We sell educational toys under our own brand and have them made under contract. Schools and parents ask us for a first electronics kit that ends in something that moves: a small line-following car that a twelve-year-old solders and screws together, sets on a black line and watches find its way.

Many classrooms have no computers, so the car must work without programming. A pupil should be able to trace with a finger why it steers. Nothing in the build should depend on measuring or on a practised feel.

The tracks are black on white paper, on level tables, in daylight or under lamps. Finished cars are kept in compartmented trays. A car that is switched off on a sloping desk must stay where it is. The user supplies the cells.

The maker is a contract producer of toys and kits. It moulds plastics, stamps and die-cuts, heads and turns small metal parts, bends wire, prints and packs. It buys circuit boards, motors, fasteners, rubber goods and electronic parts from the usual trade suppliers.

| Target or limit | Value |
|---|---|
| Yearly volume | 50,000 kits |
| Cost, packed, without cells | at most 2.50 euros |
| Size when built, wires included | at most 120 x 80 x 60 mm |
| Mass without cells | at most 90 g |
| Supply | two AA cells (IEC R6, up to 14.5 x 50.5 mm), 3 V |
| Mean power on the track | 0.6 W |
| Running time on one set of cells | 8 h |
| Line width | 15 to 20 mm |
| Progress along the line, fresh cells | 40 to 80 mm/s |
| Switched off on a slope | stands still at 10 degrees |
| Building time | at most 3 h, with iron, cutters, pliers and a small screwdriver |

The designer's answer:

**One wheel at a time**

The steering has to be traceable by finger, so I start there. A microcontroller would steer more smoothly, but it hides the reason in a program. I take two photoresistors, one at each edge of the line, and a dual comparator that sets one against the other. Each output switches one motor, and the side that sees black stops.

Comparing the two sides matters more than it seems. The sensors hang 20 mm apart. On a 15 mm line both see mostly white, but on a 20 mm line both are half dark. A fixed threshold could then stop both motors, while a comparison cancels what the two sides share, room light included.

The price is that only one motor runs at a time. The car waddles, pivoting about the standing tyre, and advances at half its wheel speed. So 40 to 80 mm/s along the line means 80 to 160 mm/s at the tyre, and the stopped wheel must hold its ground.

**Forty-four to one without a gearbox**

A cheap, common motor for 3 V is the 130 size: 3600 rpm free, about 2900 loaded. A tyre of 27 mm rolls 84.8 mm a turn. The loaded motor may be geared down by at most 51 (48.3 x 84.8 / 80), and the free one needs at least 32 (60 x 84.8 / 160).

Ready-made plastic gearmotors weigh about 30 g each. Two of them, with some 46 g of everything else, exceed the 90 g limit, and they cost more than bare motors. A spur train of my own needs 6.6:1 twice. With a 10-tooth pinion of module 0.5 the second gear is 33 mm across, larger than the wheel, so it takes three stages and more shafts.

One open worm stage does it all: one start against 44 teeth, module 0.5, pitch diameters 5 and 22, centres 13.5 mm apart. The gear is 23 mm over its tips and clears the floor by 2 mm. Fully loaded, the car makes 47 mm/s along the line, and 58 mm/s with the motor free.

The worm also holds the stopped wheel. Its lead angle is 5.7 degrees. Dry acetal on acetal, with friction of 0.25, has a friction angle of 14.9 degrees at these flanks, so the wheel can't drive back. The same friction leaves an efficiency of only 27 %. The motor's 0.6 mN m becomes 0.6 x 44 x 0.27 = 7 mN m at the wheel, and its 3.5 mN m at stall becomes 41.

That is enough. With cells the car weighs about 126 g, and its centre of mass lies about 16 mm ahead of the axle, so the front support carries 0.3 N. At a friction of 0.3 it drags with 0.09 N, 72 mm from the standing tyre. Across the 63 mm track that asks 0.1 N of the driving tyre, or 1.4 mN m.

**The board carries everything**

The kit needs a circuit board anyway. A moulded chassis would add a large tool, a piece and its screws, so for the cost limit the board is the chassis: FR4, 104 x 72 x 1.6 mm, with copper on the underside only and leaded parts throughout.

At the full 72 mm, wheels outside the board would make the car 80.6 mm wide. I narrow the waist to 58 mm and set the wheels beside it, 0.9 mm clear.

The motors stand upright. Lying down they would need brackets; upright, each drops its neck into a hole and takes two screws from below. The tray allows the height: the shafts end 51.4 mm up, and the limit is 60. The shaft reaches 11.8 mm below the deck, which fixes how high the board may sit. If the whole gear ran 0.5 mm clear below the board, the shaft's tip would end about 1.8 mm above the axle line and leave the worm 2.2 mm of grip. So the gear's top runs through a slot, the axle hangs 8.5 mm under the board, and the worm grips over 5.7 mm.

At the front a ball castor would be another bought assembly. An M5 x 20 screw with a nut and a cap nut slides well enough at 0.3 N. The same height then serves the sensors: clear red LEDs end 5 mm above the paper, photoresistors 6 mm. Pupils would have to judge those heights by eye, so the sensors' leads come with a kink that stops at the board.

**Parts that find their own place**

Pupils shouldn't have to set gaps by feel, so every piece pressed on the axle has a stop. The axle is 2 mm steel with a headed collar. Turning 100,000 a year from 3.2 mm bar would waste most of the metal; heading forms the collar in one blow. A ring stops on the collar, the gear on the ring, and the wheel's blind bore on the axle's end. That leaves 0.4 mm of end float round the outer bearing. With the motor stalled the tooth loads the axle with 4 N across and 1.4 N along it, at a radius of 11 mm. Together they bend it to about 30 MPa.

Plain moulded bores would need a tight tolerance to grip. I make them 1.98 mm and let knurls on the axle, and three crush ribs in the worm, bite 0.2 mm and take up the scatter.

Each axle turns in two acetal sleeves, 19.9 mm apart, that hang from the board on one screw each. A single screw would let a sleeve twist and pinch the axle. Lugs key the sleeve to a spacer and the spacer to the board, each within about 1 degree. The sleeve's bore of 2.3 mm flares from a short land, so it tolerates more than that.

Worm, gear, wheel and spacer are acetal too, and the ring is polyethylene. At 100,000 to 200,000 of each a year, moulding is the only sensible way to make them. The worm's mould splits along its axis, so nothing has to unscrew. The tyre is a stock O-ring, 22 x 2.5, and the cell holder is bought with its contacts and leads.

**Light, cells and current**

Each photoresistor sits in a divider with 1k and a 10k trimmer. On fresh cells I expect at most 1.2k over white, which is to be tested. With the trimmer at 8k the tap stands at 3 x 2.2 / 10.2 = 0.65 V, under the comparator's input limit of 1.5 V. At 2.2 V from tired cells that limit drops to 0.7 V. The floor LEDs are then dimmer, and with 2k over white the tap stands at 0.6 V, which is why the trimmers belong near 8k. Pupils would find that only by trial, so a mark in the board's print gives the start. On plain white the running side's trimmer is then turned back until the other LED lights.

The comparator pulls about 15 mA through 100 ohms from an S8550 transistor, which feeds the motor. A red LED across each motor shows which side is running. The holder's two leads and the four motor wires are soldered straight into the board; plugs would only add cost.

Reversed cells could burn a pupil. So the holder has a rib beside each plus contact that stands 0.5 mm higher: a cell's button, at least 1 mm high, reaches the contact, but its flat end doesn't. The bay lets a cell tilt by about 1 degree, or 0.1 mm across the contact, so one rib is enough.

**From bare board to track**

Parts on top are soldered first, then the skid goes in, and the sensors are pushed in as far as their kinks. The holder sticks down on foam tape. Each axle set is built aside, laid on its keyed spacers with the car on its back, and screwed through the board. Motors follow, and each worm is pushed on so that it turns into mesh. Motor wires and the plugged comparator come last. Two screws free an axle set again.

**Against the brief**

- Size: length and width met, 104 x 72 mm of 120 x 80. The arching wires reach about 55 of 60 mm as drawn; they must be cut so short that pupils can't bend them higher.
- Mass: to be weighed; I estimate about 80 g without the guards and the fuse.
- AA cells, 3 V: met in length, as a 50.5 mm cell leaves at least 3.1 mm for its spring. Two 14.5 mm cells have only 0.1 mm of play across the holder, so its tolerance must be settled with the supplier.
- Progress: to be tested. I calculate 47 to 58 mm/s on fresh cells, but the transistor's drop and each restart take some off.
- Line of 15 to 20 mm: to be tested on both widths and in both kinds of light.
- Power: to be tested. One motor at 0.12 A, its LED, its transistor's base and two floor LEDs make 0.195 A, or 0.59 W. That leaves no margin if the loaded motor draws more. Then the indicator LEDs need larger resistors.
- Eight hours: to be tested. It takes 1.6 Ah, near what an alkaline cell gives before the pair falls to 2.2 V. If it falls short, the current must come down the same way.
- Slope of 10 degrees: met while the worm runs dry, with a friction angle of 14.9 degrees against a lead of 5.7. A tyre friction of 0.3 is enough, which rubber gives. Grease could unlock the worm, so the instructions must forbid it.
- Building time: to be tested, above all whether a pupil can press the pieces home.
- Tools: met. The M5 skid screw has a hexagon head, which the pliers can turn; with a cross recess it would need a larger screwdriver than the motor screws.
- No measuring or feel: not yet met. The holder is placed by eye, 1.3 mm from the comparator's socket, so the board's print must show its outline. The pieces on the axles have stops, the sensors' leads have kinks, and the trimmers have a printed start and an LED that shows when to stop turning.
- No programming: met. Whether a pupil can trace the steering by finger is to be tested.
- Volume: at most 200,000 of any moulded piece a year suits the processes; the moulds' cavities are to be worked out.
- Cost: not costed, and the guards and the fuse will raise it; it must be set against the 2.50 euros before release. The board as chassis, the bare motors with an open worm, the cap nut and the stock tyre and holder serve it.

Some weak spots stay open. There is no fuse and no flyback diode, so each motor's turn-off energy ends in its transistor or LED. Whether they stand that for long is to be worked out; if not, each motor needs a diode. A solder bridge could burn a pupil: the holder needs a resettable fuse in its plus lead, with rating and voltage drop to be worked out. The model below doesn't have the fuse yet, nor the stronger switch, the guards and the phototransistors that I come to next, and each of them holds up its release. A stalled motor brings the total to an estimated 0.6 A, above the switch's 0.5 A rating; it must carry whatever the fuse lets through. The worm meets straight teeth, so contact is nearly a point, and it lies open to hair and dust. Its wear is to be tested, and may call for another material. A moulded guard must keep hair out of each drive, above the deck too, where the gear stands 1.4 mm out of its slot. Its fixing is to be worked out, and whether its wall fits in the 2 mm between gear and floor is to be checked. At stall 3.7 N pulls the worm off its shaft, against the press fit alone; that grip is to be tested. The photoresistors contain cadmium, which restricts sale in some markets. The EU is one, so phototransistors with kinked leads must replace them, and the dividers and the trimmers' marks be worked out anew. They must be a type for visible light, as many black inks look pale in infrared.

design.py (build123d, millimetres) builds the pieces and their assembly, and ends with product, the parts list, where each made piece names the folder of its shop programs. Its other words: bodies: what moves as one, the first standing still; joins: how the copies of a body hold; joints: a tree, each at 0 in the pose drawn; holds_by: the pair that keeps a setting, or hand, or load; couples: gears, screws, belts and cables; rolls: how it runs on the floor; cables: drawn only; order: each copy with the way it comes from, and how far; show: about six seconds of the product at work; along: threaded on before the wire is fixed; carries: the load of its use; yearly: how many are made in a year; spec: the ratings, loads, sizes and flows of such a product; drives: what moves each axis; tools: tool points with their payload. Part 1 of 2:

FILE: design.py
"""Line-following car kit: a circuit board as chassis, two upright motors with open worm drives, and a cap nut as front skid.

The axle line is x = 0, the nose points to -x, the car's left side is -y.
"""

import math

from build123d import *


LEFT, RIGHT = FRONT, REAR = SIDES = (-1, 1)
ON = (Align.CENTER, Align.CENTER, Align.MIN)
UNDER = (Align.CENTER, Align.CENTER, Align.MAX)
DRAFT = 1
LEAD_IN = 0.3

# Chassis board
BOARD_L, BOARD_W, BOARD_T = 104, 72, 1.6
TAIL_X = 29.5
NOSE_R, WING_R, WING_HOLLOW_R = 50, 2.6, 5.5
WAIST_W, EAR_W, EAR_L, EAR_R = 58, 70, 13, 3
NOTCH_W, NOTCH_DEEP = 28, 4
ROUTER_R = 1
SLOT_L, SLOT_W = 17, 3.4
TOOLING_D, TOOLING_HOLES = 2, [(20, 32), (20, -32), (-54.7, 25.6), (-60.8, -28.8)]
CENTRE_HOLE_D, CENTRE_HOLES = 4, [(-29, 0), (-16.3, 0)]
NOSE_CENTRE_X = TAIL_X - BOARD_L + NOSE_R
WING_Y = BOARD_W / 2 - WING_R
WING_X = NOSE_CENTRE_X - math.sqrt((NOSE_R - WING_R) ** 2 - WING_Y**2)

# Worm drive, 44 : 1: a gear of 22 and a worm of 5 pitch diameter
MODULE, PRESSURE_ANGLE, ROOT_FILLET = 0.5, 20, 0.12
GEAR_TEETH, GEAR_W = 44, 2
GEAR_HUB_D, GEAR_BOSS_D, GEAR_RIM_D, GEAR_RECESS = 4.6, 7, 18, 0.3
PINION_TEETH, PINION_W, PINION_SHIFT = 10, 3, 0.4
BACKLASH = 0.08  # taken off both the gear's tooth and the worm's thread
WORM_PITCH_D, WORM_L = 5, 8  # one start, right-handed
WORM_LEAD = math.pi * MODULE
PRESS_BORE = 1.98  # 1 % tight on a 2 mm shaft; a knurl or ribs bite 0.2 and take up the mould's scatter
KNURL_D, KNURL_RUN_OUT = 2.18, 0.5  # straight knurl, over its crests, and its distance from a journal or the collar
WORM_RIBS, WORM_RIB_W, WORM_GRIP_D = 3, 0.3, 1.8  # the motor's shaft is plain, so the worm's bore has crush ribs instead
WORM_VENT_D = 1.2  # the bore steps down to this, and the step stops on the shaft's tip
WORM_FRICTION = 0.25  # acetal on acetal, dry
DRIVE_Y = 18.4
MOTOR_X = (GEAR_TEETH * MODULE + WORM_PITCH_D) / 2

# Axle sets: ring and gear are pressed home on the axle's collar, and the wheel on its end
AXLE_D, AXLE_L, AXLE_DROP = 2, 30, 8.5
COLLAR_D, COLLAR_W = 3.2, 0.6  # it lies in a recess of the ring
SLEEVE_D, SLEEVE_L, SLEEVE_STEM_D = 5, 5.2, 4.8
SLEEVE_BORE, SLEEVE_PILOT = 2.3, 1.7  # running fit that passes over the knurl, and pilot for a 2.2 screw
SLEEVE_LAND = 2.6  # the bore flares from this land, so a sleeve that stands 4 degrees askew doesn't bind
INNER_SLEEVE_Y, OUTER_SLEEVE_Y = 6.4, 26.3
RING_D, RING_L = 5, 3
RING_RECESS_D, RING_RECESS = COLLAR_D + 0.2, COLLAR_W + 0.1
SPACER_D, SPACER_T = 5, 1.5  # thickness
# Keys hold the sleeve square to its spacer, and the spacer to the board, within 2 degrees in all
KEY_L, KEY_W, KEY_R, KEY_H, KEY_PLAY, KEY_TAPER = 4.1, 1.5, 0.5, 0.6, 0.05, 5
END_FLOAT = 0.4
WHEEL_D, WHEEL_W, WHEEL_WEB = 24, 3.4, 1.4
WHEEL_RIM_D, WHEEL_HUB_D, WHEEL_HUB_L = 20.6, 5, 4.2
WHEEL_RIBS, WHEEL_RIB_W, WHEEL_RIB_H = 4, 0.7, 1.6
WHEEL_DISH_D, WHEEL_DISH = 19, 0.2
WHEEL_MARK_D, WHEEL_MARK_PITCH, WHEEL_MARK_DEEP = 1.6, 5, 0.1
WHEEL_BORE_L = 3.2
TYRE_BORE, TYRE_CORD = 22, 2.5  # metric O-ring
TYRE_STRETCH = 0.4  # the groove's root is so much wider than the tyre's bore
SLEEVE_SCREW, SLEEVE_SCREW_HOLE = (2.2, 8, 4.2, 1.8), 2.4  # thread, length, head diameter and height
SLEEVE_SCREW_END = 0.3  # blunt: of the 4.9 in the sleeve, 4.3 is full thread
TYRE_D = TYRE_BORE + 2 * TYRE_CORD
WHEEL_Y = OUTER_SLEEVE_Y + (SLEEVE_L + END_FLOAT) / 2 + WHEEL_HUB_L
RING_Y = OUTER_SLEEVE_Y - (SLEEVE_L + END_FLOAT) / 2
GEAR_HUB_L = RING_Y - RING_L - DRIVE_Y - GEAR_W / 2
AXLE_Y = WHEEL_Y - WHEEL_HUB_L + WHEEL_BORE_L - AXLE_L
# From the axle's inner end: the collar, one knurl under gear and ring, one in the wheel's hub
COLLAR_AT = RING_Y - RING_RECESS - AXLE_Y
AXLE_KNURLS = [
    (DRIVE_Y - GEAR_W / 2 - PINION_W - AXLE_Y, COLLAR_AT - KNURL_RUN_OUT),
    (AXLE_L - WHEEL_BORE_L + KNURL_RUN_OUT, AXLE_L - LEAD_IN),
]
AXLE_Z = TYRE_D / 2
BOARD_Z = AXLE_Z + AXLE_DROP
DECK_Z = BOARD_Z + BOARD_T

# Skid
SKID_X, SKID_HOLE = -65, 5.3
SKID_SCREW = (5, 20, 3.5)  # ISO 4017: thread, length, height of the hexagon head, which is as wide as the nut
NUT_FLATS, NUT_H = 8, 4.7
CAP_NUT_H, CAP_NUT_HEX_H, CAP_NUT_DOME_D = 10, 4, 7.6
CAP_NUT_DEPTH = 7.3  # DIN 1587; the nut is tightened until its thread runs out on the screw's tip

# Motor, 130 frame
CAN_D, CAN_FLATS, CAN_H, CAN_WALL = 20, 15, 19.5, 0.5
CAN_CORNER_R, CAN_EDGE_R = 2.5, 1
NECK_D, NECK_H, NECK_HOLE = 6.15, 1.6, 6.4
CAN_TAB_W, CAN_TAB_RELIEF, CAN_TAB_DEEP = 2.4, 0.8, 1.5
DIMPLE_Z, DIMPLE_R, DIMPLE_DEEP = 3, 2, 0.35
END_CAP_H, END_CAP_WALL, END_CAP_EDGE_R, END_CAP_CROWN_R = 5.5, 1.5, 2, 45
END_CAP_NOTCH_W, END_CAP_NOTCH_DEEP = 3.4, 2.2
END_CAP_NICK, END_CAP_NICK_Y = (1, 1.4), 4.7
SPIGOT_L, ROTOR_FLOAT = 2, 0.1
BOSS_D, BOSS_H, BOSS_SLOT, BOSS_WELL_D = 10, 1.8, (0.8, 5.2, 0.8), 3.2
SHAFT_D, SHAFT_OUT, SHAFT_TOP = 2, 11.8, 27.8
SHAFT_BORE = 2.06
BRUSH_BLOCK = (3, 8, 3.6)
BRUSH_T, BRUSH_H, BRUSH_L = 0.2, 1.8, 8.5
TAG_Y, TAG_SOLDER = 5.8, (1, 2.2, 2.2)
MAGNET_BORE, MAGNET_Z, MAGNET_H, MAGNET_W = 13.6, 4, 12, 11.5
STACK_D, STACK_Z, STACK_H, POLES = 12.8, 5.5, 8.5, 3
POLE_W, SHOE_T, SHOE_GAP, CORE_D = 1.8, 0.9, 1.8, 4
COIL_R, COIL_L, COIL_BUILD = 3.6, 2.6, 1.2
COMMUTATOR_D, COMMUTATOR_Z, RISER_D = 3.2, 16.5, 6.5
MOTOR_SCREW, MOTOR_SCREW_HOLE, MOTOR_SCREW_PITCH = (1.7, 4, 3.2, 1.4), 1.9, 12.4
MOTOR_PILOT = 1.35
MOTOR_H = CAN_H + END_CAP_H
TAG_Z = CAN_H + BRUSH_BLOCK[2] / 2
WORM_FLOOR = DECK_Z - SHAFT_OUT - AXLE_Z

# Holder for two IEC R6 (AA) cells, 14.5 x 50.5, bought with its contacts and leads
TRAY_X, TRAY_L, TRAY_H = -22, 57, 13
TRAY_FLOOR, TRAY_WALL, TRAY_END_WALL = 1.1, 1.2, 1.2
TRAY_FOOT_R, TRAY_CORNER_R, TRAY_EDGE_R, TRAY_BLEND_R = 0.8, 4.5, 0.4, 3
BAY_R, BAY_PITCH = 7.25, 14.6
TRAY_RIB_W, TRAY_RIB_H, TRAY_RIB_BLEND_R = 2.6, 4.5, 1.5
GRIP_FROM, GRIP_TO, GRIP_WRAP = 7.5, 21.5, 45  # four curved wings hold the cells down; they catch a cell of 14.1 by 0.5
FINGER_GAP_H, END_GAP_H = 6, 7
REVERSE_RIB_W, REVERSE_RIB_AT, REVERSE_RIB_H = 0.8, 3.6, 0.5  # beside each plus contact, and so much higher, to keep a reversed cell off it
EYELET_HOLE, EYELET_SEAT_D, EYELET_SEAT = 2.7, 5, 0.2
TRAY_PORT_D, TRAY_PORT_X, TRAY_PORT_Z = 2.5, 3.9, 3
FLOOR_HOLE_D, EJECTOR_D, EJECTOR_Y = 2.2, 5, 13
FLOOR_PANEL, FLOOR_STEP = (7.5, 33, 2), 0.1
PAD, PAD_R = (29, 48, 0.5), 1  # double-sided foam tape
EYELET_D, EYELET_WALL, EYELET_FLANGE_D, EYELET_ROLL_D = 2.5, 0.25, 6, 4.2
LEAD_TAG_D, LEAD_TAG_T, LEAD_CRIMP_D = 5, 0.25, 1.9
SPRING_WIRE, SPRING_R, SPRING_EYE_R, SPRING_EYE_WRAP = 0.5, 3.4, 1.6, 280
SPRING_TURNS, SPRING_PITCH, SPRING_END_PITCH = 3, 2.7, 0.6
TRAY_W = BAY_PITCH + 2 * (BAY_R + TRAY_WALL)
BAY_Z = TRAY_FLOOR + BAY_R
TRAY_INSIDE = TRAY_L / 2 - TRAY_END_WALL
TRAY_Z = DECK_Z + PAD[2]
LEAD_TAG_L = math.hypot(BAY_PITCH / 2 - TRAY_PORT_X, BAY_Z - TRAY_PORT_Z)
LEAD_TAG_SLANT = math.degrees(math.atan2(BAY_PITCH / 2 - TRAY_PORT_X, BAY_Z - TRAY_PORT_Z))
LINK_SLANT = math.degrees(math.asin((SPRING_R - SPRING_EYE_R) / BAY_PITCH))

# Electronic parts: centre on the right half of the board, body sizes, and leads about that centre
PIN = 2.54
LEAD_D, LEAD_HOLE, LEAD_TRIM = 0.5, 0.8, 1.2
LEAD_END = -BOARD_T - LEAD_TRIM
LEAD_HEAD = (1.2, 0.5, 1.2)  # the end of a lead, cast into its part
RESISTOR_L, RESISTOR_D, RESISTOR_PINS = 6, 2.3, [(0, -1.5 * PIN), (0, 1.5 * PIN)]
LAMP_RESISTOR_AT, INDICATOR_RESISTOR_AT = (-62.6, 21.6), (-58.3, 21.6)
SENSOR_RESISTOR_AT, BASE_RESISTOR_AT = (-58, 8.5), (-45, 17)
LED_D, LED_H, LED_FLANGE_D, LED_FLANGE_H = 5, 8.6, 5.8, 1
LED_PINS = [(-PIN / 2, 0), (PIN / 2, 0)]
INDICATOR_AT, INDICATOR_LIFT = (-58.3, 32.7), 2.5
LAMP_AT, LAMP_CLEAR = (-68.8, 10), 5
LDR_AT, LDR_CLEAR, LDR_BODY, LDR_PINS = (-62.6, 10), 6, (4.3, 5.1, 2), [(0, -1.7), (0, 1.7)]
SENSOR_STUB = 2.5  # lead left standing above the board
KINK_R, KINK_PLAY = 0.4, 0.05  # the kink in a sensor's lead reaches 0.8 to one side and stops at the board's underside
LAMP_Z, LDR_Z = LAMP_CLEAR + LED_H - DECK_Z, LDR_CLEAR + LDR_BODY[2] - DECK_Z
CAPACITOR_AT, CAPACITOR_D, CAPACITOR_H = (-68.1, 16), 5, 11
CAPACITOR_SLEEVE, CAPACITOR_PINS = 0.15, [(1.25, 0), (-1.25, 0)]
TRANSISTOR_AT, TO92_D, TO92_H, TO92_FLAT, TO92_LIFT = (-50.1, 21), 4.8, 4.6, 1.3, 1.5
TRANSISTOR_PINS = [(-1.4, -0.6), (0, 1.4), (1.4, -0.6)]  # emitter, base, collector; the leads leave in a row and are bent to this triangle
TRIMMER_AT, TRIMMER_W, TRIMMER_L, TRIMMER_H, TRIMMER_LIFT = (-53, 9), 6.4, 7.2, 2.4, 3.2
KNOB_D, KNOB_H, KNOB_PIVOT_D, KNOB_SWING = 5.6, 2, 2, 105
KNOB_SET = 60  # from the middle toward the supply's end of the track, which gives 8k; the board's print marks it
TRIMMER_LEG_W, TRIMMER_TAIL_W, TRIMMER_HOLE, KNOB_SLOT_W = 1.6, 0.8, 1, 0.8
TRIMMER_PINS = [(3, -2.5), (-2, 0), (3, 2.5)]
COMPARATOR_AT, SOCKET, CHIP, CHIP_LIFT = (-44.15, 0), (10.2, 10, 4.2), (9.2, 6.4, 3.2), 4.6
DIP_LEG, DIP_SHOULDER_W, DIP_CONTACT = (0.5, 0.25), 1.4, (1.6, 1.2)
SOCKET_FLOOR, SOCKET_GRIP = 1, 0.04  # the contacts close so much tighter than a leg
DIP_PINS = [((k - 1.5) * PIN * -row, 1.5 * PIN * row) for row in SIDES for k in range(4)]
SWITCH_AT, SWITCH_W, SWITCH_BASE_H, SWITCH_H = (14, 0), 8, 3.2, 7.5
STEM, STEM_TOP, SWITCH_TRAVEL, SWITCH_LATCHED = (2, 3), 12, 2.5, 1.5
SWITCH_PINS = [(2.5 * row, k * PIN) for row in SIDES for k in (-1, 0, 1)]
WIRE_D, WIRE_HOLE, WIRE_PINS = 1.3, 1, [(0, -PIN / 2), (0, PIN / 2)]
WIRE_BEND_R = 4
MOTOR_PADS_AT, BATTERY_PADS_AT = (-5, 10.3), (-41, 23)


def on_side(at, side, turn=0):
    """The place of a part on that half of the board."""
    return Location((at[0], side * at[1], 0), (0, 0, turn))


def facing_out(side):
    """The turn of a part whose +y looks outward."""
    return 0 if side == RIGHT else 180


# reference: place, leads in the order of their pin numbers, drill
PARTS = {
    "U1": (on_side(COMPARATOR_AT, RIGHT), DIP_PINS, LEAD_HOLE),
    "SW1": (on_side(SWITCH_AT, RIGHT), SWITCH_PINS, LEAD_HOLE),
    "BT1": (on_side(BATTERY_PADS_AT, RIGHT, 180), WIRE_PINS, WIRE_HOLE),
    "M1": (on_side(MOTOR_PADS_AT, RIGHT, 180), WIRE_PINS, WIRE_HOLE),
    "M2": (on_side(MOTOR_PADS_AT, LEFT, 180), WIRE_PINS, WIRE_HOLE),
}
for n, side in enumerate((RIGHT, LEFT)):
    PARTS |= {
        f"R{5 + n}": (on_side(LAMP_RESISTOR_AT, side, facing_out(side)), RESISTOR_PINS, LEAD_HOLE),
        f"R{7 + n}": (on_side(SENSOR_RESISTOR_AT, side, facing_out(side)), RESISTOR_PINS, LEAD_HOLE),
        f"R{9 + n}": (on_side(BASE_RESISTOR_AT, side, facing_out(side)), RESISTOR_PINS, LEAD_HOLE),
        f"R{11 + n}": (on_side(INDICATOR_RESISTOR_AT, side, facing_out(side)), RESISTOR_PINS, LEAD_HOLE),
        f"R{13 + n}": (on_side(LDR_AT, side, facing_out(side)), LDR_PINS, LEAD_HOLE),
        f"RV{1 + n}": (on_side(TRIMMER_AT, side), TRIMMER_PINS, TRIMMER_HOLE),
        f"D{1 + n}": (on_side(INDICATOR_AT, side, -90 * side), LED_PINS, LEAD_HOLE),
        f"D{4 + n}": (on_side(LAMP_AT, side), LED_PINS, LEAD_HOLE),
        f"C{1 + n}": (on_side(CAPACITOR_AT, side), CAPACITOR_PINS, LEAD_HOLE),
        f"Q{1 + n}": (on_side(TRANSISTOR_AT, side, facing_out(side)), TRANSISTOR_PINS, LEAD_HOLE),
    }
SLEEVE_SPOTS = [(0, side * y) for side in SIDES for y in (OUTER_SLEEVE_Y, INNER_SLEEVE_Y)]
MOTOR_SPOTS = [(MOTOR_X, side * DRIVE_Y) for side in SIDES]
MOTOR_SCREW_SPOTS = [(x, y + k * MOTOR_SCREW_PITCH / 2) for x, y in MOTOR_SPOTS for k in SIDES]
SLOT_SPOTS = [(0, side * DRIVE_Y) for side in SIDES]
BOARD_HOLES = [
    (SKID_HOLE, [(SKID_X, 0)]),
    (NECK_HOLE, MOTOR_SPOTS),
    (MOTOR_SCREW_HOLE, MOTOR_SCREW_SPOTS),
    (CENTRE_HOLE_D, CENTRE_HOLES),
    (TOOLING_D, TOOLING_HOLES),
]


def pin_spots(reference):
    """Where the leads of a part pass through the board."""
    place, pins, _ = PARTS[reference]
    return [tuple((place * Pos(*pin)).position)[:2] for pin in pins]


# ---------------------------------------------------------------- chassis


def board_outline():
    """The routed shape: round nose with two wings, waist, tail ears, a slot for each gear, and a keyed hole for each sleeve screw."""
    nose, wing = Vector(NOSE_CENTRE_X, 0), Vector(WING_X, WING_Y)
    hollow_y = WAIST_W / 2 + WING_HOLLOW_R
    hollow = Vector(WING_X + math.sqrt((WING_R + WING_HOLLOW_R) ** 2 - (hollow_y - WING_Y) ** 2), hollow_y)
    wing_from = nose + (wing - nose).normalized() * NOSE_R
    wing_to = wing + (hollow - wing).normalized() * WING_R
    ear_x = TAIL_X - EAR_L
    with BuildSketch() as outline:
        with BuildLine():
            RadiusArc((NOSE_CENTRE_X - NOSE_R, 0), wing_from, NOSE_R)
            ThreePointArc(wing_from, (WING_X, BOARD_W / 2), wing_to)
            RadiusArc(wing_to, (hollow.X, WAIST_W / 2), -WING_HOLLOW_R)
            FilletPolyline((hollow.X, WAIST_W / 2), (ear_x, WAIST_W / 2), (ear_x, EAR_W / 2), radius=EAR_R)
            FilletPolyline((ear_x, EAR_W / 2), (TAIL_X, EAR_W / 2), (TAIL_X, NOTCH_W / 2), radius=EAR_R)
            FilletPolyline((TAIL_X, NOTCH_W / 2), (TAIL_X - NOTCH_DEEP, NOTCH_W / 2 - NOTCH_DEEP), (TAIL_X - NOTCH_DEEP, 0), radius=ROUTER_R)
            mirror(about=Plane.XZ)
        make_face()
        with Locations(*SLOT_SPOTS):
            RectangleRounded(SLOT_L, SLOT_W, ROUTER_R, mode=Mode.SUBTRACT)
        with Locations(*SLEEVE_SPOTS):
            Circle(SLEEVE_SCREW_HOLE / 2, mode=Mode.SUBTRACT)
            RectangleRounded(KEY_L, KEY_W, KEY_R, mode=Mode.SUBTRACT)
    return outline.sketch


def make_board():
    with BuildPart() as board:
        with BuildSketch():
            add(board_outline())
            for d, spots in BOARD_HOLES + [(drill, pin_spots(reference)) for reference, (_, _, drill) in PARTS.items()]:
                with Locations(*spots):
                    Circle(d / 2, mode=Mode.SUBTRACT)
        extrude(amount=BOARD_T)
    return board.part


def pan_screw(d, length, head_d, head_h, point):
    """A cross-recessed pan head screw; point is the length of its tapered end."""
    tip_r = 0.1 * d if point > d / 2 else d / 2 - point
    with BuildPart() as screw:
        with BuildSketch(Plane.XZ):
            with BuildLine():
                Polyline((0, head_h), (0, -length), (tip_r, -length), (d / 2, point - length), (d / 2, 0), (head_d / 2, 0), (head_d / 2, 0.4 * head_h))
                ThreePointArc((head_d / 2, 0.4 * head_h), (0.4 * head_d, 0.8 * head_h), (0.25 * head_d, head_h))
                Line((0.25 * head_d, head_h), (0, head_h))
            make_face()
        revolve(axis=Axis.Z)
        for plane in (Plane.XZ, Plane.YZ):
            with BuildSketch(plane):
                Polygon((-0.08 * head_d, 0.25 * head_h), (0.08 * head_d, 0.25 * head_h), (0.32 * head_d, head_h), (-0.32 * head_d, head_h), align=None)
            extrude(amount=0.07 * head_d, both=True, mode=Mode.SUBTRACT)
    return screw.part


def make_skid_screw():
    d, length, head_h = SKID_SCREW
    with BuildPart() as screw:
        add(hexagon(head_h))
        Cylinder(d / 2, length, align=UNDER)
        chamfer(screw.edges().group_by(Axis.Z)[0], 0.6)
    return screw.part


def make_sleeve_screw():
    return pan_screw(*SLEEVE_SCREW, point=SLEEVE_SCREW_END)


def make_motor_screw():
    return pan_screw(*MOTOR_SCREW, point=0.8 * MOTOR_SCREW[0])


def hexagon(height):
    """The chamfered hexagon of an M5 nut or screw head."""
    with BuildPart() as blank:
        Cylinder(NUT_FLATS / 2 + 0.7, height, align=ON)
        chamfer(blank.edges().filter_by(GeomType.CIRCLE), 0.6)
        with BuildSketch():
            RegularPolygon(NUT_FLATS / 2, 6, major_radius=False)
        extrude(amount=height, mode=Mode.INTERSECT)
    return blank.part


def make_nut():
    with BuildPart() as nut:
        add(hexagon(NUT_H))
        Hole(SKID_SCREW[0] / 2)
    return nut.part


def make_cap_nut():
    with BuildPart() as nut:
        Cylinder(CAP_NUT_DOME_D / 2, CAP_NUT_H, align=ON)
        fillet(nut.edges().sort_by(Axis.Z)[-1], CAP_NUT_DOME_D / 2 - 0.1)
        add(hexagon(CAP_NUT_HEX_H))
        Cylinder(SKID_SCREW[0] / 2, CAP_NUT_DEPTH, align=ON, mode=Mode.SUBTRACT)
    return nut.part


# ---------------------------------------------------------------- drive


def toothed(teeth, shift=0):
    """The outline of an involute spur gear with a tooth on +x."""
    pitch_r = teeth * MODULE / 2
    base_r = pitch_r * math.cos(math.radians(PRESSURE_ANGLE))
    root_r, tip_r = pitch_r + (shift - 1.25) * MODULE, pitch_r + MODULE
    thickness = MODULE * (math.pi / 2 + 2 * shift * math.tan(math.radians(PRESSURE_ANGLE))) - BACKLASH

    def involute(r):
        angle = math.acos(min(base_r / r, 1))
        return math.tan(angle) - angle

    def flank(r, tooth, hand):
        half = thickness / (2 * pitch_r) + involute(pitch_r) - involute(r)
        return Vector(r, 0).rotate(Axis.Z, 360 * tooth / teeth + hand * math.degrees(half))

    start_r = max(root_r, base_r)
    with BuildSketch() as outline:
        with BuildLine():
            for tooth in range(teeth):
                for hand in SIDES:
                    ThreePointArc(*[flank(r, tooth, hand) for r in (start_r, (start_r + tip_r) / 2, tip_r)])
                    if start_r > root_r:
                        Line(flank(root_r, tooth, hand), flank(start_r, tooth, hand))
                Line(flank(tip_r, tooth, -1), flank(tip_r, tooth, 1))
                Line(flank(root_r, tooth, 1), flank(root_r, tooth + 1, -1))
        make_face()
        fillet(outline.vertices().filter_by(lambda corner: math.hypot(corner.X, corner.Y) < root_r + 0.001), ROOT_FILLET)
    return outline.sketch


def bore_mouths(part, d):
    return part.edges().filter_by(GeomType.CIRCLE).filter_by(lambda edge: edge.is_closed and abs(edge.radius - d / 2) < 0.001)


def make_gear():
    """The hub, on +z, stops on the ring; the pinion, on -z, drives nothing and lengthens the seat."""
    with BuildPart() as gear:
        extrude(toothed(GEAR_TEETH), amount=GEAR_W / 2, both=True)
        with BuildSketch(Plane.XY.offset(GEAR_W / 2 - GEAR_RECESS), Plane.XY.offset(-GEAR_W / 2)):
            Circle(GEAR_RIM_D / 2)
            Circle(GEAR_BOSS_D / 2, mode=Mode.SUBTRACT)
        extrude(amount=GEAR_RECESS, mode=Mode.SUBTRACT)
        extrude(toothed(PINION_TEETH, PINION_SHIFT), amount=GEAR_W / 2 + PINION_W, dir=(0, 0, -1))
        with BuildSketch(Plane.XY.offset(GEAR_W / 2)):
            Circle(GEAR_HUB_D / 2)
        extrude(amount=GEAR_HUB_L, taper=DRAFT)
        Hole(PRESS_BORE / 2)
        chamfer(bore_mouths(gear, PRESS_BORE), LEAD_IN)
    return gear.part


def make_worm():
    """Centred on its origin, where a thread gap looks toward -x."""
    pitch_r = WORM_PITCH_D / 2
    root_r, tip_r = pitch_r - 1.25 * MODULE, pitch_r + MODULE
    turns = math.ceil(WORM_L / WORM_LEAD / 2)

    def gap(r):
        return WORM_LEAD / 4 + BACKLASH / 2 + (r - pitch_r) * math.tan(math.radians(PRESSURE_ANGLE))

    with BuildPart() as groove:
        with BuildLine():
            path = Helix(WORM_LEAD, WORM_LEAD, pitch_r)
        with BuildSketch(Plane.XZ) as section:
            Polygon(*[(r, hand * gap(r)) for r, hand in ((root_r, -1), (tip_r + 0.1, -1), (tip_r + 0.1, 1), (root_r, 1))], align=None)
            fillet(section.vertices().group_by(Axis.X)[0], ROOT_FILLET)
        sweep(path=path, is_frenet=True)
    with BuildPart() as worm:
        Cylinder(tip_r, WORM_L, rotation=(0, 0, 45))
        chamfer(worm.edges().filter_by(GeomType.CIRCLE), LEAD_IN)
        with BuildSketch(Plane.XY.offset(WORM_FLOOR)):
            Circle(PRESS_BORE / 2)
            with PolarLocations((WORM_GRIP_D + WORM_RIB_W) / 2, WORM_RIBS, start_angle=180 / WORM_RIBS):
                Circle(WORM_RIB_W / 2, mode=Mode.SUBTRACT)
        extrude(amount=WORM_L, mode=Mode.SUBTRACT)
        Hole(WORM_VENT_D / 2)
        for end, d in ((Plane.XY, PRESS_BORE), (Plane.YX, WORM_VENT_D)):
            with Locations(end.offset(WORM_L / 2)):
                Cone(d / 2 - LEAD_IN, d / 2 + LEAD_IN, 2 * LEAD_IN, align=UNDER, mode=Mode.SUBTRACT)  # lead-ins of bore, ribs and vent
        for turn in range(-turns, turns + 1):
            with Locations((0, 0, (turn - 0.5) * WORM_LEAD)):
                add(groove.part, mode=Mode.SUBTRACT)
    return worm.part


def make_axle():
    # The knurls are rolled on at AXLE_KNURLS, and drawn plain
    with BuildPart() as axle:
        Cylinder(AXLE_D / 2, AXLE_L, align=ON)
        chamfer(axle.edges().filter_by(GeomType.CIRCLE), LEAD_IN)
        with Locations((0, 0, COLLAR_AT)):
            Cylinder(COLLAR_D / 2, COLLAR_W, align=ON)
    return axle.part


def keys():
    """Two tapered lugs along x, one on each side of a sleeve screw."""
    with BuildPart() as lugs:
        with BuildSketch():
            RectangleRounded(KEY_L - KEY_PLAY, KEY_W - KEY_PLAY, KEY_R)
        extrude(amount=KEY_H, taper=KEY_TAPER)
        Hole(SLEEVE_SCREW_HOLE / 2)
    return lugs.part


def make_sleeve():
    """Three-way sleeve: the axle runs along y, the screw comes down the stem."""
    stem_h, flare_l = AXLE_DROP - SPACER_T, (SLEEVE_L - SLEEVE_LAND) / 2
    with BuildPart() as sleeve:
        with BuildSketch():
            Circle(SLEEVE_STEM_D / 2)
        extrude(amount=stem_h, taper=DRAFT)
        Cylinder(SLEEVE_D / 2, SLEEVE_L, rotation=(90, 0, 0))
        Cylinder(SLEEVE_BORE / 2, SLEEVE_L, rotation=(90, 0, 0), mode=Mode.SUBTRACT)
        with Locations(Plane.XZ.offset(SLEEVE_L / 2), Plane.ZX.offset(SLEEVE_L / 2)):
            Cone(SLEEVE_BORE / 2, SLEEVE_BORE / 2 + LEAD_IN, flare_l, align=UNDER, mode=Mode.SUBTRACT)
        Cylinder(SLEEVE_PILOT / 2, stem_h, align=ON, mode=Mode.SUBTRACT)
        chamfer(bore_mouths(sleeve, SLEEVE_PILOT), LEAD_IN)
        with Locations(Location((0, 0, stem_h), (0, 0, 90))):
            add(keys())
    return sleeve.part


def spacer_groove():
    """Across the spacer's underside, for the sleeve's keys."""
    with BuildPart() as groove:
        with BuildSketch(Plane.XZ):
            Trapezoid(KEY_W, KEY_H + 0.1, 90 - KEY_TAPER, align=(Align.CENTER, Align.MIN))
        extrude(amount=SPACER_D, both=True)
    return groove.part


def make_spacer():
    """Between sleeve and board; the screw passes through it with play."""
    with BuildPart() as spacer:
        with BuildSketch():
            Circle(SPACER_D / 2)
        extrude(amount=SPACER_T, taper=DRAFT)
        Hole(SLEEVE_SCREW_HOLE / 2)
        add(spacer_groove(), mode=Mode.SUBTRACT)
        with Locations((0, 0, SPACER_T)):
            add(keys())
    return spacer.part


def make_ring():
    """Thrust ring on the axle: the face on z = 0 runs against the outer sleeve, and its recess stops on the collar."""
    with BuildPart() as ring:
        with BuildSketch():
            Circle(RING_D / 2)
        extrude(amount=RING_L, taper=DRAFT)
        Cylinder(RING_RECESS_D / 2, RING_RECESS, align=ON, mode=Mode.SUBTRACT)
        Hole(PRESS_BORE / 2)
        chamfer(bore_mouths(ring, PRESS_BORE), LEAD_IN)
    return ring.part


def make_tyre():
    with BuildPart() as tyre:
        Torus((TYRE_D - TYRE_CORD) / 2, TYRE_CORD / 2)
    return tyre.part


def make_wheel():
    """The closed outer face lies on z = 0, the hub points to -z."""
    lean, bore_r, hub_r, rim_r = math.tan(math.radians(DRAFT)), PRESS_BORE / 2, WHEEL_HUB_D / 2, WHEEL_RIM_D / 2
    bore_end = WHEEL_BORE_L - WHEEL_HUB_L
    with BuildPart() as wheel:
        with BuildSketch(Plane.XZ) as half:
            Polygon(
                (0, 0), (0, bore_end), (bore_r, bore_end), (bore_r, -WHEEL_HUB_L),
                (hub_r - (WHEEL_HUB_L - WHEEL_WEB) * lean, -WHEEL_HUB_L), (hub_r, -WHEEL_WEB),
                (rim_r - (WHEEL_W - WHEEL_WEB) * lean, -WHEEL_WEB), (rim_r, -WHEEL_W), (WHEEL_D / 2, -WHEEL_W), (WHEEL_D / 2, 0), align=None,
            )
            fillet(half.vertices().filter_by(lambda corner: abs(corner.Y + WHEEL_WEB) < 0.01), 0.5)
            with Locations(((TYRE_D - TYRE_CORD + TYRE_STRETCH) / 2, -WHEEL_W / 2)):
                Circle(TYRE_CORD / 2, mode=Mode.SUBTRACT)
        revolve(axis=Axis.Z)
        chamfer(bore_mouths(wheel, PRESS_BORE).sort_by(Axis.Z)[0], LEAD_IN)
        with BuildSketch(Plane.XY.offset(-WHEEL_WEB)):
            with PolarLocations((hub_r + rim_r) / 2, WHEEL_RIBS, start_angle=180 / WHEEL_RIBS):
                Rectangle(rim_r - hub_r + WHEEL_RIB_W, WHEEL_RIB_W)
        extrude(amount=-WHEEL_RIB_H, taper=DRAFT)
        Cone(WHEEL_DISH_D / 2 - 2 * WHEEL_DISH, WHEEL_DISH_D / 2, WHEEL_DISH, align=UNDER, mode=Mode.SUBTRACT)
        with Locations((0, 0, -WHEEL_DISH)):
            with GridLocations(0, WHEEL_MARK_PITCH, 1, 3):
                Cylinder(WHEEL_MARK_D / 2, WHEEL_MARK_DEEP, align=UNDER, mode=Mode.SUBTRACT)  # the gate's well, between two marks of the mould
    return wheel.part


# ---------------------------------------------------------------- motor: its face on z = 0, shaft down, tags toward -x


def can_section(inset=0):
    with BuildSketch() as section:
        Circle(CAN_D / 2 - inset)
        Rectangle(CAN_FLATS - 2 * inset, CAN_D, mode=Mode.INTERSECT)
        fillet(section.vertices(), CAN_CORNER_R - inset)
    return section.sketch


def make_motor_can():
    with BuildPart() as can:
        extrude(can_section(), amount=CAN_H)
        fillet(can.edges().group_by(Axis.Z)[0], CAN_EDGE_R)
        Cylinder(NECK_D / 2, NECK_H, align=UNDER)
        with BuildSketch(Plane.XY.offset(CAN_WALL)):
            add(can_section(CAN_WALL))
        extrude(amount=CAN_H, mode=Mode.SUBTRACT)
        with Locations((0, 0, CAN_WALL - NECK_H)):
            Cylinder(NECK_D / 2 - CAN_WALL, NECK_H, align=ON, mode=Mode.SUBTRACT)  # seat of the bush
        Hole(SHAFT_D * 0.75)
        with GridLocations(0, MOTOR_SCREW_PITCH, 1, 2):
            Cylinder(MOTOR_PILOT / 2 + CAN_WALL, MOTOR_SCREW[1] - BOARD_T, align=ON)  # drawn collars for the screws
            Hole(MOTOR_PILOT / 2)
        with Locations(*[(0, side * (CAN_D / 2 + DIMPLE_R - DIMPLE_DEEP), DIMPLE_Z) for side in SIDES]):
            Sphere(DIMPLE_R, mode=Mode.SUBTRACT)  # dimples under the magnets
        with Locations((0, 0, CAN_H)):
            with GridLocations(CAN_TAB_W + CAN_TAB_RELIEF, CAN_D - CAN_WALL, 2, 2):
                Box(CAN_TAB_RELIEF, 4 * CAN_WALL, 2 * CAN_TAB_DEEP, mode=Mode.SUBTRACT)
            with GridLocations(0, CAN_D - END_CAP_NOTCH_DEEP / 2 - CAN_WALL, 1, 2):
                Box(CAN_TAB_W, END_CAP_NOTCH_DEEP / 2 + CAN_WALL / 2, CAN_WALL, align=ON)  # tabs, bent over the end cap
    return can.part


def make_motor_end_cap():
    with BuildPart() as cap:
        with BuildSketch(Plane.XY.offset(CAN_H)):
            add(can_section())
        extrude(amount=2 * END_CAP_H)
        with Locations((0, 0, MOTOR_H - END_CAP_CROWN_R)):
            Sphere(END_CAP_CROWN_R, rotation=(90, 0, 0), mode=Mode.INTERSECT)
        fillet(cap.faces().sort_by(Axis.Z)[-1].outer_wire().edges(), END_CAP_EDGE_R)
        with BuildSketch(Plane.XY.offset(CAN_H)):
            add(can_section(CAN_WALL))
        extrude(amount=-SPIGOT_L)
        with Locations((0, 0, MOTOR_H + BOSS_H)):
            Cylinder(BOSS_D / 2, BOSS_H + END_CAP_WALL, align=UNDER)
        fillet(cap.edges().group_by(Axis.Z)[-1], 0.5)
        with BuildSketch(Plane.XY.offset(MOTOR_H - END_CAP_WALL)):
            add(can_section(END_CAP_WALL))
            Rectangle(CAN_FLATS, CAN_D - 2 * END_CAP_NOTCH_DEEP - END_CAP_WALL, mode=Mode.INTERSECT)
        extrude(amount=-MOTOR_H, mode=Mode.SUBTRACT)
        with BuildSketch(Plane.XY.offset(CAN_H)):
            with GridLocations(0, CAN_D, 1, 2):
                SlotOverall(2 * END_CAP_NOTCH_DEEP, END_CAP_NOTCH_W, rotation=90)
        extrude(amount=END_CAP_H, mode=Mode.SUBTRACT)
        with Locations((-CAN_FLATS / 2, 0, CAN_H)):
            Box(2 * BRUSH_BLOCK[0], *BRUSH_BLOCK[1:], align=ON, mode=Mode.SUBTRACT)  # window of the brush holder
        with Locations((-BOSS_D / 4, 0, MOTOR_H + BOSS_H)):
            Box(*BOSS_SLOT, align=UNDER, mode=Mode.SUBTRACT)
        with Locations(*[(-CAN_FLATS / 2, side * END_CAP_NICK_Y, TAG_Z + BRUSH_H / 2) for side in SIDES]):
            Box(2 * END_CAP_NICK[0], END_CAP_NICK[1], END_CAP_H, align=ON, mode=Mode.SUBTRACT)  # a nick over each solder tag
        with Locations((0, 0, MOTOR_H + BOSS_H)):
            CounterSinkHole(SHAFT_BORE / 2, BOSS_WELL_D / 2, counter_sink_angle=120)  # rear bearing, with an oil well
    return cap.part


def make_motor_brushes():
    """Two leaves that lie on the commutator, each with its solder tag."""
    front = -CAN_FLATS / 2
    with BuildPart() as brushes:
        with Locations((front + BRUSH_L / 2 - BRUSH_T, 0, TAG_Z)):
            with GridLocations(0, COMMUTATOR_D + BRUSH_T, 1, 2):
                Box(BRUSH_L, BRUSH_T, BRUSH_H)
        tag_l = TAG_Y + BRUSH_H / 2 - COMMUTATOR_D / 2
        with Locations((front - BRUSH_T / 2, 0, TAG_Z)):
            with GridLocations(0, COMMUTATOR_D + tag_l, 1, 2):
                Box(BRUSH_T, tag_l, BRUSH_H)
        with Locations(*[(front - TAG_SOLDER[0] / 2, side * TAG_Y, TAG_Z) for side in SIDES]):
            Box(*TAG_SOLDER)
        fillet(brushes.edges().group_by(Axis.X)[0], 0.6)
    return brushes.part


def make_motor_brush_holder():
    with BuildPart() as holder:
        with Locations((BRUSH_BLOCK[0] / 2 - CAN_FLATS / 2 - 0.3, 0, CAN_H)):
            Box(BRUSH_BLOCK[0] + 0.6, *BRUSH_BLOCK[1:], align=ON)
        fillet(holder.edges().filter_by(Axis.Z).group_by(Axis.X)[0], 0.3)
        add(make_motor_brushes(), mode=Mode.SUBTRACT)
    return holder.part


def make_motor_magnets():
    with BuildPart() as magnets:
        with BuildSketch(Plane.XY.offset(MAGNET_Z)):
            Circle(CAN_D / 2 - CAN_WALL)
            Circle(MAGNET_BORE / 2, mode=Mode.SUBTRACT)
            Rectangle(MAGNET_W, CAN_D, mode=Mode.INTERSECT)
        extrude(amount=MAGNET_H)
    return magnets.part


def make_motor_bush():
    with BuildPart() as bush:
        with Locations((0, 0, CAN_WALL - NECK_H)):
            Cylinder(NECK_D / 2 - CAN_WALL, NECK_H + CAN_WALL, align=ON)
        Hole(SHAFT_BORE / 2)
    return bush.part


def make_motor_shaft():
    with BuildPart() as shaft:
        with Locations((0, 0, -SHAFT_OUT)):
            Cylinder(SHAFT_D / 2, SHAFT_OUT + SHAFT_TOP, align=ON)
        chamfer(shaft.edges().filter_by(GeomType.CIRCLE), LEAD_IN)
    return shaft.part


def make_motor_armature():
    """The three-pole stack, on a sleeve that takes the end thrust against the bush."""
    thrust_z = 2 * CAN_WALL + ROTOR_FLOAT
    with BuildPart() as armature:
        with BuildSketch(Plane.XY.offset(STACK_Z)):
            Circle(STACK_D / 2)
            Circle(STACK_D / 2 - SHOE_T, mode=Mode.SUBTRACT)
            with PolarLocations(STACK_D / 2, POLES, start_angle=180 / POLES):
                Rectangle(4 * SHOE_T, SHOE_GAP, mode=Mode.SUBTRACT)
            with PolarLocations(0, POLES):
                Rectangle((STACK_D - SHOE_T) / 2, POLE_W, align=(Align.MIN, Align.CENTER))
            Circle(CORE_D / 2)
        extrude(amount=STACK_H)
        with Locations((0, 0, thrust_z)):
            Cylinder(COMMUTATOR_D / 2, COMMUTATOR_Z - thrust_z, align=ON)
        Hole(SHAFT_D / 2)
    return armature.part


def make_motor_windings():
    with BuildPart() as coil:
        with BuildSketch(Plane.YZ):
            RectangleRounded(POLE_W + 2 * COIL_BUILD, STACK_H + 3 * COIL_BUILD, 1.5 * COIL_BUILD)
            Rectangle(POLE_W, STACK_H, mode=Mode.SUBTRACT)
        extrude(amount=COIL_L / 2, both=True)
    with BuildPart() as windings:
        with Locations((0, 0, STACK_Z + STACK_H / 2)):
            with PolarLocations(COIL_R, POLES):
                add(coil.part)
    return windings.part


def make_motor_commutator():
    length = MOTOR_H - END_CAP_WALL - ROTOR_FLOAT - COMMUTATOR_Z
    with BuildPart() as commutator:
        with Locations((0, 0, COMMUTATOR_Z)):
            Cylinder(COMMUTATOR_D / 2, length, align=ON)
            with PolarLocations(COMMUTATOR_D / 2, POLES):
                Box(0.5, 0.3, length, align=ON, mode=Mode.SUBTRACT)  # gaps between the segments
            Cylinder(RISER_D / 2, 1, align=ON)
            Hole(SHAFT_D / 2)
    return commutator.part


# ---------------------------------------------------------------- cell holder: the cells lie along y


def tray_section(wall=0, floor=0, corner_r=TRAY_FOOT_R):
    """Across the tray up to the cells' axes: the outside, or with wall and floor the room inside."""
    half, lean = TRAY_W / 2 - wall, (BAY_Z - floor) * math.tan(math.radians(DRAFT))
    with BuildSketch() as section:
        Polygon((lean - half, floor), (half - lean, floor), (half, BAY_Z), (-half, BAY_Z), align=None)
        fillet(section.vertices().group_by(Axis.Y)[0], corner_r)
    return section.sketch


def tray_end_holes():
    """In each end wall two eyelet holes with their seats, and two ports for leads."""
    with BuildPart() as holes:
        with Locations(Plane.XZ.offset(TRAY_L / 2)):
            with Locations(*[(side * BAY_PITCH / 2, BAY_Z) for side in SIDES]):
                Cylinder(EYELET_SEAT_D / 2, EYELET_SEAT, align=UNDER)
                Cylinder(EYELET_HOLE / 2, TRAY_END_WALL, align=UNDER)
            with Locations(*[(side * TRAY_PORT_X, TRAY_PORT_Z) for side in SIDES]):
                Cylinder(TRAY_PORT_D / 2, TRAY_END_WALL, align=UNDER)
        mirror(about=Plane.XZ)
    return holes.part


def on_end_wall(bay, end):
    """On the inner face of the tray's end wall, in the front or rear bay, with z pointing into the tray."""
    return Location((bay * BAY_PITCH / 2, end * TRAY_INSIDE, BAY_Z), (90 * end, 0, 0))


def at_lead_tag(bay):
    """Under that bay's eyelet at the right end, with -y pointing to the port."""
    return on_end_wall(bay, RIGHT) * Rot(0, 0, -bay * LEAD_TAG_SLANT)


def make_lead_tag():
    """The ring is riveted under an eyelet; the barrel stands in the port, is crimped on the lead and takes its pull."""
    with BuildPart() as tag:
        with BuildSketch():
            Circle(LEAD_TAG_D / 2)
            Rectangle(LEAD_CRIMP_D, LEAD_TAG_L, align=(Align.CENTER, Align.MAX))
        extrude(amount=-LEAD_TAG_T)
        Hole(EYELET_D / 2)
        with Locations((0, -LEAD_TAG_L)):
            Cylinder(LEAD_CRIMP_D / 2, TRAY_END_WALL, align=UNDER)
            Hole(WIRE_D / 2)
    return tag.part


def make_holder_tray():
    wing_h = (BAY_R + TRAY_WALL) * math.sin(math.radians(GRIP_WRAP))
    with BuildPart() as block:
        with BuildSketch(Plane.XZ):
            with BuildLine():
                top_half = TRAY_W / 2 - (TRAY_H - BAY_Z) * math.tan(math.radians(DRAFT))
                FilletPolyline((-TRAY_W / 2, BAY_Z), (-top_half, TRAY_H), (top_half, TRAY_H), (TRAY_W / 2, BAY_Z), radius=TRAY_CORNER_R)
                Line((TRAY_W / 2, BAY_Z), (-TRAY_W / 2, BAY_Z))
            make_face()
        extrude(amount=TRAY_L / 2, both=True)
        with BuildSketch(Plane.XZ):
            add(tray_section())
        extrude(amount=TRAY_L / 2, both=True)
        fillet(block.faces().filter_by(Axis.Y).edges(), TRAY_EDGE_R)
    with BuildPart() as room:
        with BuildSketch(Plane.XZ) as across:
            add(tray_section(TRAY_WALL, TRAY_FLOOR, TRAY_BLEND_R))
            with Locations((0, BAY_Z)):
                Rectangle(TRAY_W + 2, TRAY_H, align=(Align.CENTER, Align.MIN))
            SlotOverall(2 * TRAY_RIB_H, TRAY_RIB_W, rotation=90, mode=Mode.SUBTRACT)  # rib between the cells
            fillet(across.vertices().group_by(Axis.Y)[0].filter_by_position(Axis.X, -TRAY_RIB_W, TRAY_RIB_W), TRAY_RIB_BLEND_R)
        extrude(amount=TRAY_INSIDE, both=True)
    with BuildPart() as wings:
        with BuildSketch(Plane.XZ):
            with Locations((BAY_PITCH / 2, BAY_Z)):
                Circle(BAY_R + TRAY_WALL)
                Circle(BAY_R, mode=Mode.SUBTRACT)
                Polygon((0, 0), (TRAY_W, 0), Vector(TRAY_W, 0).rotate(Axis.Z, GRIP_WRAP), align=None, mode=Mode.INTERSECT)
        extrude(amount=GRIP_TO)
        with BuildSketch(Plane.YZ.offset(BAY_PITCH / 2)) as side_view:
            with Locations((-(GRIP_FROM + GRIP_TO) / 2, BAY_Z)):
                Trapezoid(GRIP_TO - GRIP_FROM, wing_h - 0.2, 78, align=(Align.CENTER, Align.MIN))
            fillet(side_view.vertices().group_by(Axis.Y)[-1], 2.5)
        extrude(amount=TRAY_W, mode=Mode.INTERSECT)
        mirror(about=Plane.XZ)
        mirror(about=Plane.YZ)
    with BuildPart() as gaps:
        with BuildSketch(Plane.YZ.offset(TRAY_W / 2 - 2 * TRAY_WALL)) as dips:
            with Locations((0, BAY_Z)):
                Trapezoid(2 * GRIP_FROM, BAY_Z - FINGER_GAP_H, 70, rotation=180, align=(Align.CENTER, Align.MIN))
            with Locations(*[(side * (GRIP_TO + TRAY_INSIDE) / 2, BAY_Z) for side in SIDES]):
                Trapezoid(TRAY_INSIDE - GRIP_TO, BAY_Z - END_GAP_H, 70, rotation=180, align=(Align.CENTER, Align.MIN))
            fillet(dips.vertices().filter_by(lambda corner: corner.Y < BAY_Z - 0.1), 1)
        extrude(amount=3 * TRAY_WALL)
        mirror(about=Plane.YZ)
    with BuildPart() as tray:
        add(block.part)
        add(room.part, mode=Mode.SUBTRACT)
        add(wings.part)
        for bay, end, under_flange in ((REAR, LEFT, SPRING_WIRE), (FRONT, RIGHT, 0)):
            rib_h = under_flange + 2 * EYELET_WALL + REVERSE_RIB_H
            with Locations((bay * (BAY_PITCH / 2 + REVERSE_RIB_AT), end * (TRAY_INSIDE - rib_h / 2), TRAY_FLOOR)):
                Box(REVERSE_RIB_W, rib_h, TRAY_H - 1 - TRAY_FLOOR, align=ON)
        add(gaps.part, mode=Mode.SUBTRACT)
        add(tray_end_holes(), mode=Mode.SUBTRACT)
        with Locations(*[at_lead_tag(bay) for bay in SIDES]):
            add(make_lead_tag(), mode=Mode.SUBTRACT)  # beds of the tags
        with BuildSketch(Plane.XY.offset(TRAY_FLOOR)):
            with GridLocations(BAY_PITCH, 0, 2, 1):
                RectangleRounded(*FLOOR_PANEL)
        extrude(amount=-FLOOR_STEP, mode=Mode.SUBTRACT)  # a sunk panel in each bay
        with Locations((0, 0, TRAY_FLOOR - FLOOR_STEP)):
            with GridLocations(BAY_PITCH, 0, 2, 1):
                CounterSinkHole(FLOOR_HOLE_D / 2, FLOOR_HOLE_D / 2 + 0.6, counter_sink_angle=90)
            with GridLocations(BAY_PITCH, 2 * EJECTOR_Y, 2, 2):
                Cylinder(EJECTOR_D / 2, FLOOR_STEP, align=UNDER, mode=Mode.SUBTRACT)  # ejector marks
    return tray.part


def make_holder_pad():
    with BuildPart() as pad:
        with BuildSketch():
            RectangleRounded(*PAD[:2], PAD_R)
        extrude(amount=PAD[2])
    return pad.part


def eyelet(under_flange):
    """A brass eyelet as rolled over; the wall's inner face lies on z = 0, and under_flange is the room for a spring's eye."""
    bore_r, tube_r = EYELET_D / 2 - EYELET_WALL, EYELET_D / 2
    seat = EYELET_SEAT - TRAY_END_WALL
    with BuildPart() as rivet:
        with BuildSketch(Plane.XZ) as half:
            Polygon(
                (bore_r, seat - 2 * EYELET_WALL), (EYELET_ROLL_D / 2, seat - 2 * EYELET_WALL), (EYELET_ROLL_D / 2, seat), (tube_r, seat),
                (tube_r, under_flange), (EYELET_FLANGE_D / 2, under_flange), (EYELET_FLANGE_D / 2, under_flange + EYELET_WALL),
                (tube_r + 2 * EYELET_WALL, under_flange + 2 * EYELET_WALL), (bore_r, under_flange + 2 * EYELET_WALL), align=None,
            )
            fillet(half.vertices().group_by(Axis.Y)[0] + half.vertices().group_by(Axis.Y)[-1], 0.3)
        revolve(axis=Axis.Z)
    return rivet.part


def make_spring_eyelet():
    return eyelet(SPRING_WIRE)


def make_contact_eyelet():
    return eyelet(0)


def contact_spring(foot):
    """A coil on z that starts at (SPRING_R, 0) and ends in a close turn; foot is the flat wire that leads into it."""
    rise = SPRING_TURNS * SPRING_PITCH
    turns = [(k * SPRING_PITCH, SPRING_PITCH) for k in range(SPRING_TURNS)] + [(rise, SPRING_END_PITCH)]
    with BuildLine() as coil:
        for z, pitch in turns:
            Helix(pitch, pitch, SPRING_R, center=(0, 0, z))
    with BuildPart() as spring:
        with BuildSketch(Plane(foot @ 0, z_dir=foot % 0)):
            Circle(SPRING_WIRE / 2)
        sweep(path=Wire([*foot.edges(), *coil.edges()]), transition=Transition.TRANSFORMED)
    return spring.part


def minus_foot():
    """The eye lies under an eyelet, and half a turn leads out to the coil."""
    with BuildLine() as foot:
        CenterArc((0, 0), SPRING_EYE_R, 180 - SPRING_EYE_WRAP, SPRING_EYE_WRAP)
        CenterArc(((SPRING_R - SPRING_EYE_R) / 2, 0), (SPRING_R + SPRING_EYE_R) / 2, 180, 180)
    return foot.wire()


def link_foot():
    """The eye lies under the other bay's plus contact, on -y, and so joins the cells in series."""
    with BuildLine() as foot:
        eye = CenterArc((0, -BAY_PITCH), SPRING_EYE_R, -LINK_SLANT - SPRING_EYE_WRAP, SPRING_EYE_WRAP)
        Line(eye @ 1, Vector(SPRING_R, 0).rotate(Axis.Z, -LINK_SLANT))
        CenterArc((0, 0), SPRING_R, -LINK_SLANT, LINK_SLANT)
    return foot.wire()


def make_minus_spring():
    return contact_spring(minus_foot())


def make_link_spring():
    return contact_spring(link_foot())


# ---------------------------------------------------------------- electronic parts: the board's top lies on z = 0


def straight_leads(pins, z0, z1):
    with BuildPart() as leads:
        with Locations(*[(x, y, z0) for x, y in pins]):
            Cylinder(LEAD_D / 2, z1 - z0, align=ON)
    return leads.part

def headed_lead(length, inside):
    """One lead: length below z = 0, and inside above it, where it ends in a head."""
    with BuildPart() as lead:
        add(straight_leads([(0, 0)], -length, inside))
        with Locations((0, 0, inside)):
            Box(*LEAD_HEAD, align=UNDER)
    return lead.part


def kinked_lead(part_z, inside):
    """A headed lead for a sensor that hangs at part_z from the deck; its kink stops at the board's underside."""
    end_z, z = part_z - SENSOR_STUB, part_z + BOARD_T + KINK_PLAY - KINK_R + LEAD_D / 2
    r, mid = KINK_R, KINK_R * (1 - math.sqrt(0.5))
    with BuildPart() as lead:
        with BuildLine(Plane.YZ):
            Line((0, end_z), (0, z))
            ThreePointArc((0, z), (mid, z + r - mid), (r, z + r))
            ThreePointArc((r, z + r), (2 * r, z + 2 * r), (r, z + 3 * r))
            ThreePointArc((r, z + 3 * r), (mid, z + 3 * r + mid), (0, z + 4 * r))
            Line((0, z + 4 * r), (0, inside))
        with BuildSketch(Plane.XY.offset(end_z)):
            Circle(LEAD_D / 2)
        sweep()
        with Locations((0, 0, inside)):
            Box(*LEAD_HEAD, align=UNDER)
    return lead.part


def make_resistor_lead():
    """The lead on +y, bent down to its hole, with the cap that sits on the ceramic rod."""
    pin_y, axis_z, cap_y = RESISTOR_PINS[1][1], RESISTOR_D / 2, RESISTOR_L / 3
    with BuildPart() as lead:
        with BuildLine(Plane.YZ):
            FilletPolyline((pin_y, LEAD_END), (pin_y, axis_z), (cap_y, axis_z), radius=0.7)
        with BuildSketch(Plane.XY.offset(LEAD_END)):
            with Locations((0, pin_y)):
                Circle(LEAD_D / 2)
        sweep()
        with Locations((0, cap_y, axis_z)):
            Cylinder(RESISTOR_D / 3, RESISTOR_L / 8, rotation=(90, 0, 0))
    return lead.part


def make_resistor():
    with BuildPart() as resistor:
        with BuildSketch(Plane.XY.offset(RESISTOR_D / 2)) as half:
            Rectangle(0.42 * RESISTOR_D, RESISTOR_L / 2, align=(Align.MIN, Align.CENTER))
            with GridLocations(0, 0.7 * RESISTOR_L, 1, 2):
                Rectangle(RESISTOR_D / 2, 0.3 * RESISTOR_L, align=(Align.MIN, Align.CENTER))
            fillet(half.vertices().group_by(Axis.X)[-1].filter_by(lambda corner: abs(corner.Y) > RESISTOR_L / 3), 0.7)
        revolve(axis=Axis((0, 0, RESISTOR_D / 2), (0, 1, 0)))
        with PolarLocations(0, 2):
            add(make_resistor_lead(), mode=Mode.SUBTRACT)
    return resistor.part


def make_indicator_lead():
    return headed_lead(INDICATOR_LIFT - LEAD_END, LED_H / 2)


def make_lamp_lead():
    return kinked_lead(LAMP_Z, LED_H / 2)


def make_led():
    """The flange lies on z = 0; its flat marks the cathode."""
    with BuildPart() as led:
        Cylinder(LED_D / 2, LED_H, align=ON)
        fillet(led.edges().sort_by(Axis.Z)[-1], LED_D / 2 - 0.05)
        with BuildSketch():
            Circle(LED_FLANGE_D / 2)
            with Locations((-LED_D / 2 - 0.1, 0)):
                Rectangle(LED_D, LED_D, align=(Align.MAX, Align.CENTER), mode=Mode.SUBTRACT)
        extrude(amount=LED_FLANGE_H)
        with Locations(*LED_PINS):
            add(make_indicator_lead(), mode=Mode.SUBTRACT)
    return led.part


def make_photoresistor_lead():
    return kinked_lead(LDR_Z, LDR_BODY[2] - 0.3)


def make_photoresistor():
    """Its leads leave at z = 0, and the top is the light-sensitive face."""
    with BuildPart() as cell:
        with BuildSketch():
            Circle(LDR_BODY[1] / 2)
            Rectangle(*LDR_BODY[:2], mode=Mode.INTERSECT)
        extrude(amount=LDR_BODY[2])
        fillet(cell.edges().group_by(Axis.Z)[-1], 0.4)
        with Locations(*LDR_PINS):
            add(make_photoresistor_lead(), mode=Mode.SUBTRACT)
    return cell.part


def capacitor_body(inset):
    with BuildPart() as body:
        with Locations((0, 0, inset)):
            Cylinder(CAPACITOR_D / 2 - inset, CAPACITOR_H - 2 * inset, align=ON)
        fillet(body.edges().filter_by(GeomType.CIRCLE), 0.5 - inset)
        with Locations((0, 0, 2)):
            Torus(CAPACITOR_D / 2 + 0.4, 0.7 + inset, mode=Mode.SUBTRACT)  # bead that holds the bung
    return body.part


def make_capacitor():
    with BuildPart() as capacitor:
        add(capacitor_body(CAPACITOR_SLEEVE))
        add(straight_leads(CAPACITOR_PINS, LEAD_END, 1))
    return capacitor.part


def make_capacitor_sleeve():
    with BuildPart() as sleeve:
        add(capacitor_body(0))
        add(capacitor_body(CAPACITOR_SLEEVE), mode=Mode.SUBTRACT)
        Hole(CAPACITOR_D / 2 - 0.7)
    return sleeve.part


def make_transistor_lead():
    return headed_lead(TO92_LIFT - LEAD_END, TO92_H / 2)


def make_transistor():
    """TO-92: its leads leave at z = 0, and its flat looks toward -y."""
    with BuildPart() as transistor:
        with BuildSketch():
            Circle(TO92_D / 2)
            with Locations((0, -TO92_FLAT)):
                Rectangle(TO92_D, TO92_D, align=(Align.CENTER, Align.MAX), mode=Mode.SUBTRACT)
        extrude(amount=TO92_H)
        chamfer(transistor.edges().group_by(Axis.Z)[-1], 0.2)
        with Locations(*TRANSISTOR_PINS):
            add(make_transistor_lead(), mode=Mode.SUBTRACT)
    return transistor.part


def make_trimmer():
    """RM065, with its pivot on z."""
    with BuildPart() as trimmer:
        with BuildSketch(Plane.XY.offset(TRIMMER_LIFT)) as outline:
            with Locations((-TRIMMER_W / 2, 0)):
                Rectangle(TRIMMER_L, TRIMMER_W, align=(Align.MIN, Align.CENTER))
            chamfer(outline.vertices().group_by(Axis.X)[0], 1.6)
        extrude(amount=TRIMMER_H)
        chamfer(trimmer.edges().group_by(Axis.Z)[-1], 0.2)
        Hole(KNOB_PIVOT_D / 2 + 0.03)
        add(make_trimmer_legs(), mode=Mode.SUBTRACT)
    return trimmer.part


def make_trimmer_legs():
    with BuildPart() as legs:
        with Locations(*[Location(pin, turn) for pin, turn in zip(TRIMMER_PINS, (0, 90, 0))]):
            Box(TRIMMER_LEG_W, LEAD_D, TRIMMER_LIFT + 1, align=ON)
            Box(TRIMMER_TAIL_W, LEAD_D, -LEAD_END, align=UNDER)
    return legs.part
